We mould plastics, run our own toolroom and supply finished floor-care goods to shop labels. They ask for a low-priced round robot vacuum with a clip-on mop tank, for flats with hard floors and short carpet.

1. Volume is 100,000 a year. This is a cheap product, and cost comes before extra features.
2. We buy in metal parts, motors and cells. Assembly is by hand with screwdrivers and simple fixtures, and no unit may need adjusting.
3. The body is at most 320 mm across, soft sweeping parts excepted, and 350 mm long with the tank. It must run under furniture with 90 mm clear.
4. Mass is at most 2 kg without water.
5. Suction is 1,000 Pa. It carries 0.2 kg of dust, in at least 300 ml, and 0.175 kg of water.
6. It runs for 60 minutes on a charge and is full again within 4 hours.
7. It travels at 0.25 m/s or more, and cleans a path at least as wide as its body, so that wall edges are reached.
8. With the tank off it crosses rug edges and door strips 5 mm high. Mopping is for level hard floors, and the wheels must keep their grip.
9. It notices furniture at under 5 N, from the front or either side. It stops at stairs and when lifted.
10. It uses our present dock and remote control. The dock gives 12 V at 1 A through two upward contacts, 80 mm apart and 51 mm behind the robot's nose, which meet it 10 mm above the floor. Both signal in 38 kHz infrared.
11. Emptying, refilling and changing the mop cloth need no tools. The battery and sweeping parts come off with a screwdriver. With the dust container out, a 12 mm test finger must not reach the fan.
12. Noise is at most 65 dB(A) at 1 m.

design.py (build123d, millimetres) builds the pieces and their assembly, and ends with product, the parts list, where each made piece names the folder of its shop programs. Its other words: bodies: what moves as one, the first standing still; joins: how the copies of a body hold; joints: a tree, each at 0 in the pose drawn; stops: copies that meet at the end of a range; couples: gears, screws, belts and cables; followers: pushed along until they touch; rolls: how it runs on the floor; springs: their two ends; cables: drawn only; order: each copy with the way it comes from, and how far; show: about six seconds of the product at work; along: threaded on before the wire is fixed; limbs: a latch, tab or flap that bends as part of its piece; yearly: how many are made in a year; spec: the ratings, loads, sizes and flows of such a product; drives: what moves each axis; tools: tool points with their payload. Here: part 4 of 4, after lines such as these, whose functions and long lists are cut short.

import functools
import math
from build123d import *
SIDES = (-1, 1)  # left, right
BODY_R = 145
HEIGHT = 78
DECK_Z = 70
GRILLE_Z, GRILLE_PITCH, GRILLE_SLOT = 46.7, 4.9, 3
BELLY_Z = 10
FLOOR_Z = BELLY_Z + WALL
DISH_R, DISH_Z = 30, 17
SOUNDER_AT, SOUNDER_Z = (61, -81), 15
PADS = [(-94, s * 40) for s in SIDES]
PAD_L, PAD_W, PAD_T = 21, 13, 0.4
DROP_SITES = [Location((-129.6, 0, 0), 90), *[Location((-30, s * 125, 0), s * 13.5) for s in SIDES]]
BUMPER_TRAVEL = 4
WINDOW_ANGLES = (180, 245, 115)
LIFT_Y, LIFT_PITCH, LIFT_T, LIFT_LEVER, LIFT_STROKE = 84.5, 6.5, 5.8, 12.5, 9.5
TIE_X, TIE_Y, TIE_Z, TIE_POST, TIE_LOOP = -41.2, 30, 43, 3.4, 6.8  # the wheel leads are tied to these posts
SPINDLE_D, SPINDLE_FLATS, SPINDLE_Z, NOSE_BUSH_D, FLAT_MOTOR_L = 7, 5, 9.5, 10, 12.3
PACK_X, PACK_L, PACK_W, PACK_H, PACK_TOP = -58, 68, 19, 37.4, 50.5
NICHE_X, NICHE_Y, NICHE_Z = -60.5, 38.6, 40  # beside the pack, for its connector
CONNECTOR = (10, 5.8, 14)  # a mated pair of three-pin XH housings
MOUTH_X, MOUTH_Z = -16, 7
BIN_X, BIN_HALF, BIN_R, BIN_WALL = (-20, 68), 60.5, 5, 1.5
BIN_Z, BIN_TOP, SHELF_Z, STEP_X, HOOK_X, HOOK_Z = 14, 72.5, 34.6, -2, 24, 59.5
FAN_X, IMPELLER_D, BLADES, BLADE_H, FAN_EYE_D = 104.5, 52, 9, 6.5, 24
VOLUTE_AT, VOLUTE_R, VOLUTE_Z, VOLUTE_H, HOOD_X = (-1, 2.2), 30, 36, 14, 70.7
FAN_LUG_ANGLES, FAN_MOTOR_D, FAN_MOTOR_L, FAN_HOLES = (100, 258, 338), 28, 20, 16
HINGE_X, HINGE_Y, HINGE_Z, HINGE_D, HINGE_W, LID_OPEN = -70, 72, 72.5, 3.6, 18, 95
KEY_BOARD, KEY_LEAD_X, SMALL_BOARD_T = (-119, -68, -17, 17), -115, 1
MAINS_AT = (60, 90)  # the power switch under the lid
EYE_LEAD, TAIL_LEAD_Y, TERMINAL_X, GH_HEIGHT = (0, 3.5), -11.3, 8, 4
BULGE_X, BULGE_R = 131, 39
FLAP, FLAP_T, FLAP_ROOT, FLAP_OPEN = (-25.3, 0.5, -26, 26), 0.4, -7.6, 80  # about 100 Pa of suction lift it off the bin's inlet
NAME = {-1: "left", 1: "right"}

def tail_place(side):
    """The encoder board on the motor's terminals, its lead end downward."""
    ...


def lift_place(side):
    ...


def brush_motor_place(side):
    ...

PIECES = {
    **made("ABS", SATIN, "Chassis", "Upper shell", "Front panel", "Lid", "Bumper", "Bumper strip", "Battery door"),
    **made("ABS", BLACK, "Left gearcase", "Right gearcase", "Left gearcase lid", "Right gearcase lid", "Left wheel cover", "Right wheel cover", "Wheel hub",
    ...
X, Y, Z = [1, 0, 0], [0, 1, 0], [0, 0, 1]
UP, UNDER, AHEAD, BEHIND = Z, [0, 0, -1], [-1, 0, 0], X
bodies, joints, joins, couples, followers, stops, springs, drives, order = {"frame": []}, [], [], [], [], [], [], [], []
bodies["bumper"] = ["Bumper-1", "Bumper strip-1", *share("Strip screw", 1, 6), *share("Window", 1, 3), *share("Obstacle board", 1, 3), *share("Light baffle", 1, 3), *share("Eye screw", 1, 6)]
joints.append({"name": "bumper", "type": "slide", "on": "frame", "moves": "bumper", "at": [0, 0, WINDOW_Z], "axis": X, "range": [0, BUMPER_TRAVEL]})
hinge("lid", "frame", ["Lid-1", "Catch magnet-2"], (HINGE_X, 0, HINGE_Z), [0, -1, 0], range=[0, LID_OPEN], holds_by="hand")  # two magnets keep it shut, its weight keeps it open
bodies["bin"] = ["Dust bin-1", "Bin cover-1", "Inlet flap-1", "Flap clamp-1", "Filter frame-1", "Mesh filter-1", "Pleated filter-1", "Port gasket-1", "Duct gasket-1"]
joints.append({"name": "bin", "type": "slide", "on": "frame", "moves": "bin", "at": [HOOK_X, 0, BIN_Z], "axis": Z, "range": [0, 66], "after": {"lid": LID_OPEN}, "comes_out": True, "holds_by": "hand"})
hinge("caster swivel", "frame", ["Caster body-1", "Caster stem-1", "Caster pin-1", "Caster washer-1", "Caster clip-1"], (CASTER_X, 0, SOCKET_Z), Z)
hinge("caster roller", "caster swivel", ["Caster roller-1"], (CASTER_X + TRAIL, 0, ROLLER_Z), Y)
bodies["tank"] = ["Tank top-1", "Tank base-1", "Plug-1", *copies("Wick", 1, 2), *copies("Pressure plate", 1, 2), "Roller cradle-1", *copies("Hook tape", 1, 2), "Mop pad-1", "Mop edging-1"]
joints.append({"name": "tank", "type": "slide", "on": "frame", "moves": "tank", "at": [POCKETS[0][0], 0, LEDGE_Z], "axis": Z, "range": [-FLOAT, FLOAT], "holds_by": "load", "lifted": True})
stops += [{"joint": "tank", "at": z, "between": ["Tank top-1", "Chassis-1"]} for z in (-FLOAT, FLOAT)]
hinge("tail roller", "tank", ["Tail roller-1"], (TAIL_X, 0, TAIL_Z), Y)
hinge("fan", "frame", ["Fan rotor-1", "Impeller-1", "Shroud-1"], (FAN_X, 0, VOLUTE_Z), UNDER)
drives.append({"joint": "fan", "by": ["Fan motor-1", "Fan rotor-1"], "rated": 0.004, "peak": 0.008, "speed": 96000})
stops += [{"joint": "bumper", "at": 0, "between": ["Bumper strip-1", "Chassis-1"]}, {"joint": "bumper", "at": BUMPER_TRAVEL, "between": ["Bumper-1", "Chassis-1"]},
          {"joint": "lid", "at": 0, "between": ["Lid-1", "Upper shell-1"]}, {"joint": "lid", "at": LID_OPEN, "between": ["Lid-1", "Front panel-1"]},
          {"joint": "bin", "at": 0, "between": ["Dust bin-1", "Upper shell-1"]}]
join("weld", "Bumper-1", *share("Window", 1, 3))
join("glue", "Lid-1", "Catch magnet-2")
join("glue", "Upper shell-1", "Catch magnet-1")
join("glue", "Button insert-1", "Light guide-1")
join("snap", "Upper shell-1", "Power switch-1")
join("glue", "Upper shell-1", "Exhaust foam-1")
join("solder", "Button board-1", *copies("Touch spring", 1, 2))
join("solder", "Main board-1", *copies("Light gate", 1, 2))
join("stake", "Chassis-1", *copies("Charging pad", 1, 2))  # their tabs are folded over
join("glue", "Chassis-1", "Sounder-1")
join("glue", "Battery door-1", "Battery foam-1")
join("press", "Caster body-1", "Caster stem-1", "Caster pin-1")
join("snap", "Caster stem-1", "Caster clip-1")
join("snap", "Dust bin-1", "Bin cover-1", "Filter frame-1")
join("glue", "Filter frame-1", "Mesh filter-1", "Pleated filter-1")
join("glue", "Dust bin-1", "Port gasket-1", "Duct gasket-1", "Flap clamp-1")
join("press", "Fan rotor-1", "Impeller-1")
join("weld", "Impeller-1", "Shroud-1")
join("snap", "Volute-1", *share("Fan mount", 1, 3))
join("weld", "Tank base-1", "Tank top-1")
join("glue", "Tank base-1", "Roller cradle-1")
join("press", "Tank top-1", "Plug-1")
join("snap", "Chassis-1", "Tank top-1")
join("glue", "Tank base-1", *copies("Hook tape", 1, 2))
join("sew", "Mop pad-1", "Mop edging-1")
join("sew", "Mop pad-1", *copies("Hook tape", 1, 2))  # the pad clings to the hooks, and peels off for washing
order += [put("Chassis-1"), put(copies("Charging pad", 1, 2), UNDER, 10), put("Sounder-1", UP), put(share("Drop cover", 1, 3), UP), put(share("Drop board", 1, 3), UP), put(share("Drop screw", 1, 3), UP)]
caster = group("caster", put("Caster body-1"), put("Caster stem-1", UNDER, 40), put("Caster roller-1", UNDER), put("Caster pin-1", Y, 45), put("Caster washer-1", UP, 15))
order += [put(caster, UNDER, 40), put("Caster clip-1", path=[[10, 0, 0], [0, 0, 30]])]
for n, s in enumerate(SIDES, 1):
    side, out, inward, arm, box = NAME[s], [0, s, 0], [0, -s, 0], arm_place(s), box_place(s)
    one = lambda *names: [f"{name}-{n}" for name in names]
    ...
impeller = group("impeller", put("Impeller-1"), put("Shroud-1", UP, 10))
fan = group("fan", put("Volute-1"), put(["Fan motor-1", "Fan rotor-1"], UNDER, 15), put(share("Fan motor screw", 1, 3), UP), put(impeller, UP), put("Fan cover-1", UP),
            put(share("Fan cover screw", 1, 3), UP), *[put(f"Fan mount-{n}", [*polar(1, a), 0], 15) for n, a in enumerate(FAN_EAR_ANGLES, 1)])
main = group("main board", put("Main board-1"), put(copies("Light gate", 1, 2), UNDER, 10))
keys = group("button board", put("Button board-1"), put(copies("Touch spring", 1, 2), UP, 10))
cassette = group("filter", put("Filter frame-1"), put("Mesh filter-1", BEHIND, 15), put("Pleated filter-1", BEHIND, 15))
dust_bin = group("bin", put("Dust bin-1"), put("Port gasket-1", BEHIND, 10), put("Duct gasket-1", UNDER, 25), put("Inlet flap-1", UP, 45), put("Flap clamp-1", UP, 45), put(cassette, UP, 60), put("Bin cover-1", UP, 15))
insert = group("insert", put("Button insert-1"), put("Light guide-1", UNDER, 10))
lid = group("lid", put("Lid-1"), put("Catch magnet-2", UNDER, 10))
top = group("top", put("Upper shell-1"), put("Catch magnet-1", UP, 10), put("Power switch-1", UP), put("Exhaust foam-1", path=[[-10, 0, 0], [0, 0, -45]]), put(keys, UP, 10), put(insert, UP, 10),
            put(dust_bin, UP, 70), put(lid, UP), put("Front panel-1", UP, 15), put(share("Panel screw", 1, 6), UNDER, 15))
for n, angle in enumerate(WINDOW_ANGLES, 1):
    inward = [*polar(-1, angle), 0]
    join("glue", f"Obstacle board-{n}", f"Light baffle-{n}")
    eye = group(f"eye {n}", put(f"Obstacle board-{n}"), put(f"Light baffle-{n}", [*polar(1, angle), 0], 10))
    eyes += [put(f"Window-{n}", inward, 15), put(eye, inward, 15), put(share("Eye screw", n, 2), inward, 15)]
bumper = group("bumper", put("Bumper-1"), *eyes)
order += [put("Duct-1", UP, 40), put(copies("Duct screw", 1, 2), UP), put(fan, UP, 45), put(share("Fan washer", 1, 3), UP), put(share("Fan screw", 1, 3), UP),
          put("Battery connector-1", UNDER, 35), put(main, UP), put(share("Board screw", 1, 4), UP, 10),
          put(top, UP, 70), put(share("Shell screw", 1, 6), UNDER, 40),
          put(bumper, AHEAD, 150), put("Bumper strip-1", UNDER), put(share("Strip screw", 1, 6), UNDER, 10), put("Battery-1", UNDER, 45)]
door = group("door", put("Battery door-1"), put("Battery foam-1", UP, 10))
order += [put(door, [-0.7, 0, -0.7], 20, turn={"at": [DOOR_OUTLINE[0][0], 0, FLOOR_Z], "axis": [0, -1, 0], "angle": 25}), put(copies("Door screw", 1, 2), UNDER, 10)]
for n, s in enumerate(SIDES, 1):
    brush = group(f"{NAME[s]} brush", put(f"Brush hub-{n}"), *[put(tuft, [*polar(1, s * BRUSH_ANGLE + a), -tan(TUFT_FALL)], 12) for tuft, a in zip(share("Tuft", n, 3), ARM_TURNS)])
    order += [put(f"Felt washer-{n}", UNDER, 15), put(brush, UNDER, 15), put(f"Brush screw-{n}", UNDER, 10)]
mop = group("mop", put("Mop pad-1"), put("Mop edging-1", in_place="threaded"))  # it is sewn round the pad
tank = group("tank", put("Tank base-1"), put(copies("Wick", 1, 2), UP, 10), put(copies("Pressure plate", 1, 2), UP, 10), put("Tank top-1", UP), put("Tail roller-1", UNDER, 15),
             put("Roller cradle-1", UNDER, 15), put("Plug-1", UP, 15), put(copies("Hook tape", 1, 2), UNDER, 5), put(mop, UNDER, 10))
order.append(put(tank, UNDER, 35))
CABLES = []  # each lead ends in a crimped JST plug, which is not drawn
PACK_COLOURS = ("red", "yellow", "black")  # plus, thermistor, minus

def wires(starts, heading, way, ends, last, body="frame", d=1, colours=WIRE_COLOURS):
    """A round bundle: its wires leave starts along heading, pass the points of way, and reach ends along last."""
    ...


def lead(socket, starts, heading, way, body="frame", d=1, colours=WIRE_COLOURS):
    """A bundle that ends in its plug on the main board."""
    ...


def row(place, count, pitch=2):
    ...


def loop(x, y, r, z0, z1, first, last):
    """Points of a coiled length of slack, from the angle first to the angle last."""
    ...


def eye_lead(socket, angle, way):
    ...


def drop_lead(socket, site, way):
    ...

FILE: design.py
for n, s in enumerate(SIDES, 1):
    side, sided = NAME[s], lambda *points: [(x, s * y, z) for x, y, z in points]
    tied = [(TIE_X + TIE_LOOP / 2, TIE_Y, TIE_Z + k * 3) for k in SIDES]
    lead(f"{side} wheel", row(tail_place(s) * Pos(0, TAIL_LEAD_Y, SMALL_BOARD_T + GH_HEIGHT), 5, 1.25)[::-1], [0, -s, 0], sided((-37.5, 33, 32.5), *tied, (-37.5, 33, 54), (-43.5, 40.5, 58)), f"{side} arm")
    lead(f"{side} brush", row(brush_motor_place(s) * Pos(0, 0, -FLAT_MOTOR_L - 2.8), 2, 2 * TERMINAL_X)[::s], [0.4, 0.4 * s, 0.8], sided((-77, 73, 52), (-67.5, 68, 55)))
    lead(f"{side} lift", row(lift_place(s) * Pos(0, -5.3, LIFT_T / 2), 2, 10.16), BEHIND, sided((-13, 82, 64), (-16, 73.5, 65.8), (-31, 56, 66), (-42, 35, 63)))  # common and normally closed
    lead(("dock plus", "dock minus")[n - 1], sided((PADS[1][0], PADS[1][1] - 8.5, FLOOR_Z + PAD_T + 0.3)), UP, sided((-98, 36, 23), (-109, 43, 38), (-116, 45.5, 52)), d=1.3)
    drop_lead(f"{side} drop", DROP_SITES[n], sided((-48, 118, 37), (-72, 103, 38), (-91, 83, 47), (-94, 65, 57.5)))
    eye_lead(f"{side} eye", WINDOW_ANGLES[n], sided((-57.5, 106, 48), *loop(-70, 89, 12.5, 44.5, 53.5, 90, 900), (-83.5, 70, 57)))
# The leads of bumper, top and battery have slack, so that they are plugged in with these laid beside the robot; the bumper's three reach 150 mm ahead.
eye_lead("front eye", WINDOW_ANGLES[0], [(-119, -2.5, 51), *loop(-117, -1, 8, 47, 35.5, -45, -1125)[1:], (-120, -12, 38), (-126, -12, 48), (-125, -6, 59), (-125, 12, 60), (-119, 20, 58.7)])
drop_lead("front drop", DROP_SITES[0], [(-124, -16, 37), (-120, -25, 48), (-116, -23, 57)])
lead("keys", row(Location((KEY_LEAD_X, 0, DECK_Z - 0.3), 90), 5), UNDER, [(-107, -0.5, 61), (-88, -6, 62.5), (-72, 6, 64.5), (-84, 21, 64.5), (-113, 19, 64.3), (-122, 29, 61)])
connector = lambda z: row(Pos(NICHE_X, NICHE_Y + 0.4, z), 3, 2.5)
wires(row(Pos(PACK_X - 0.8, PACK_L / 2 + 0.2, PACK_TOP - PACK_H + 5), 3, 1.6), [0, 1, 0.5], [], connector(NICHE_Z - CONNECTOR[2] - 0.2), UP, d=1.3, colours=PACK_COLOURS)
lead("battery", connector(NICHE_Z + 0.2), UP, [(-57, 40, 48.5), (-47, 37, 51), (-40.5, 24, 50), (-37, 17, 36), (-36, 6, 27), (-37, -3, 42), (-42, 3.5, 56.5)], d=1.3, colours=PACK_COLOURS)
lead("switch", row(Pos(MAINS_AT[0], MAINS_AT[1] - 2.1, DECK_Z - 14.5), 2, 5), [0, -1, 0], [(54, 77, 59.5), (40, 74, 62.5), (-14, 71, 62), (-30, 55, 62.5), (-38, 28, 63)], d=1.3)
lead("fan", row(Pos(FAN_X, -11, VOLUTE_Z - FAN_MOTOR_L + 1), 3), [0, -1, 0],
     [(104, -23, 18), (102, -33, 30), (97, -43, 42), (83, -60, 46), (57, -72, 60), (38, -72, 62.5), (-12, -70, 62), (-28, -52, 62.5), (-36, -20, 62.5)], d=1.3)
lead("sounder", row(Pos(*SOUNDER_AT, SOUNDER_Z + 4.3), 2, 4), UP, [(59, -80, 47), (43, -78, 62.5), (-12, -75, 61.5), (-33, -56, 62.5), (-40, -28, 62)])

product = {
    "name": "Robot vacuum with mop tank",
    "yearly": 100000,
    "pieces": PIECES,
    "bodies": bodies,
    "joins": joins,
    "joints": joints,
    "stops": stops,
    "couples": couples,
    "followers": followers,
    "limbs": [{"name": "flap", "of": "Inlet flap-1", "box": [[FLAP[0] - 1, FLAP[2] - 1, -1], [FLAP_ROOT, FLAP[3] + 1, 2]], "at": [FLAP_ROOT, 0, SHELF_Z + BIN_WALL + FLAP_T / 2], "axis": Y, "range": [0, FLAP_OPEN]}],
    "springs": springs,
    "drives": drives,
    "rolls": {"along": AHEAD, "wheels": [["left wheel", "Tyre-1"], ["right wheel", "Tyre-2"], ["caster roller", "Caster roller-1"]]},
    "tools": [{"on": "Dust bin-1", "at": [HOOK_X, 0, SHELF_Z], "payload_kg": 0.2}, {"on": "Tank top-1", "at": [BULGE_X, 0, DISH_Z], "payload_kg": 0.175}],  # dust and water
    "cables": CABLES,
    "order": order,
    "show": [{"move": {"roll": 300, "left brush": 900, "right brush": 900, "fan": 3600}, "seconds": 2, "steady": True},
             {"move": {"bumper": BUMPER_TRAVEL}, "seconds": 0.3},
             {"move": {"bumper": 0, "roll": 150, "left brush": 1440, "right brush": 1440, "fan": 5760, "caster swivel": 180}, "seconds": 1.2},
             {"move": {"lid": LID_OPEN}, "seconds": 1}, {"move": {"bin": 60}, "seconds": 0.6}, {"move": {"bin": 0}, "seconds": 0.5}, {"move": {"lid": 0}, "seconds": 0.8}],
    # The flow's bar is the fan's suction, below the room's pressure
    "spec": {"grams": 1650, "size": [None, None, HEIGHT], "volts": 7.4, "watts": 15, "run_hours": 1,
             "flows": [{"of": "air", "bar": 0.01, "in": [MOUTH_X, 0, BELLY_Z], "out": [BODY_R - 1.5, 12, GRILLE_Z + GRILLE_PITCH / 2], "open": {"flap": FLAP_OPEN}}]},
}
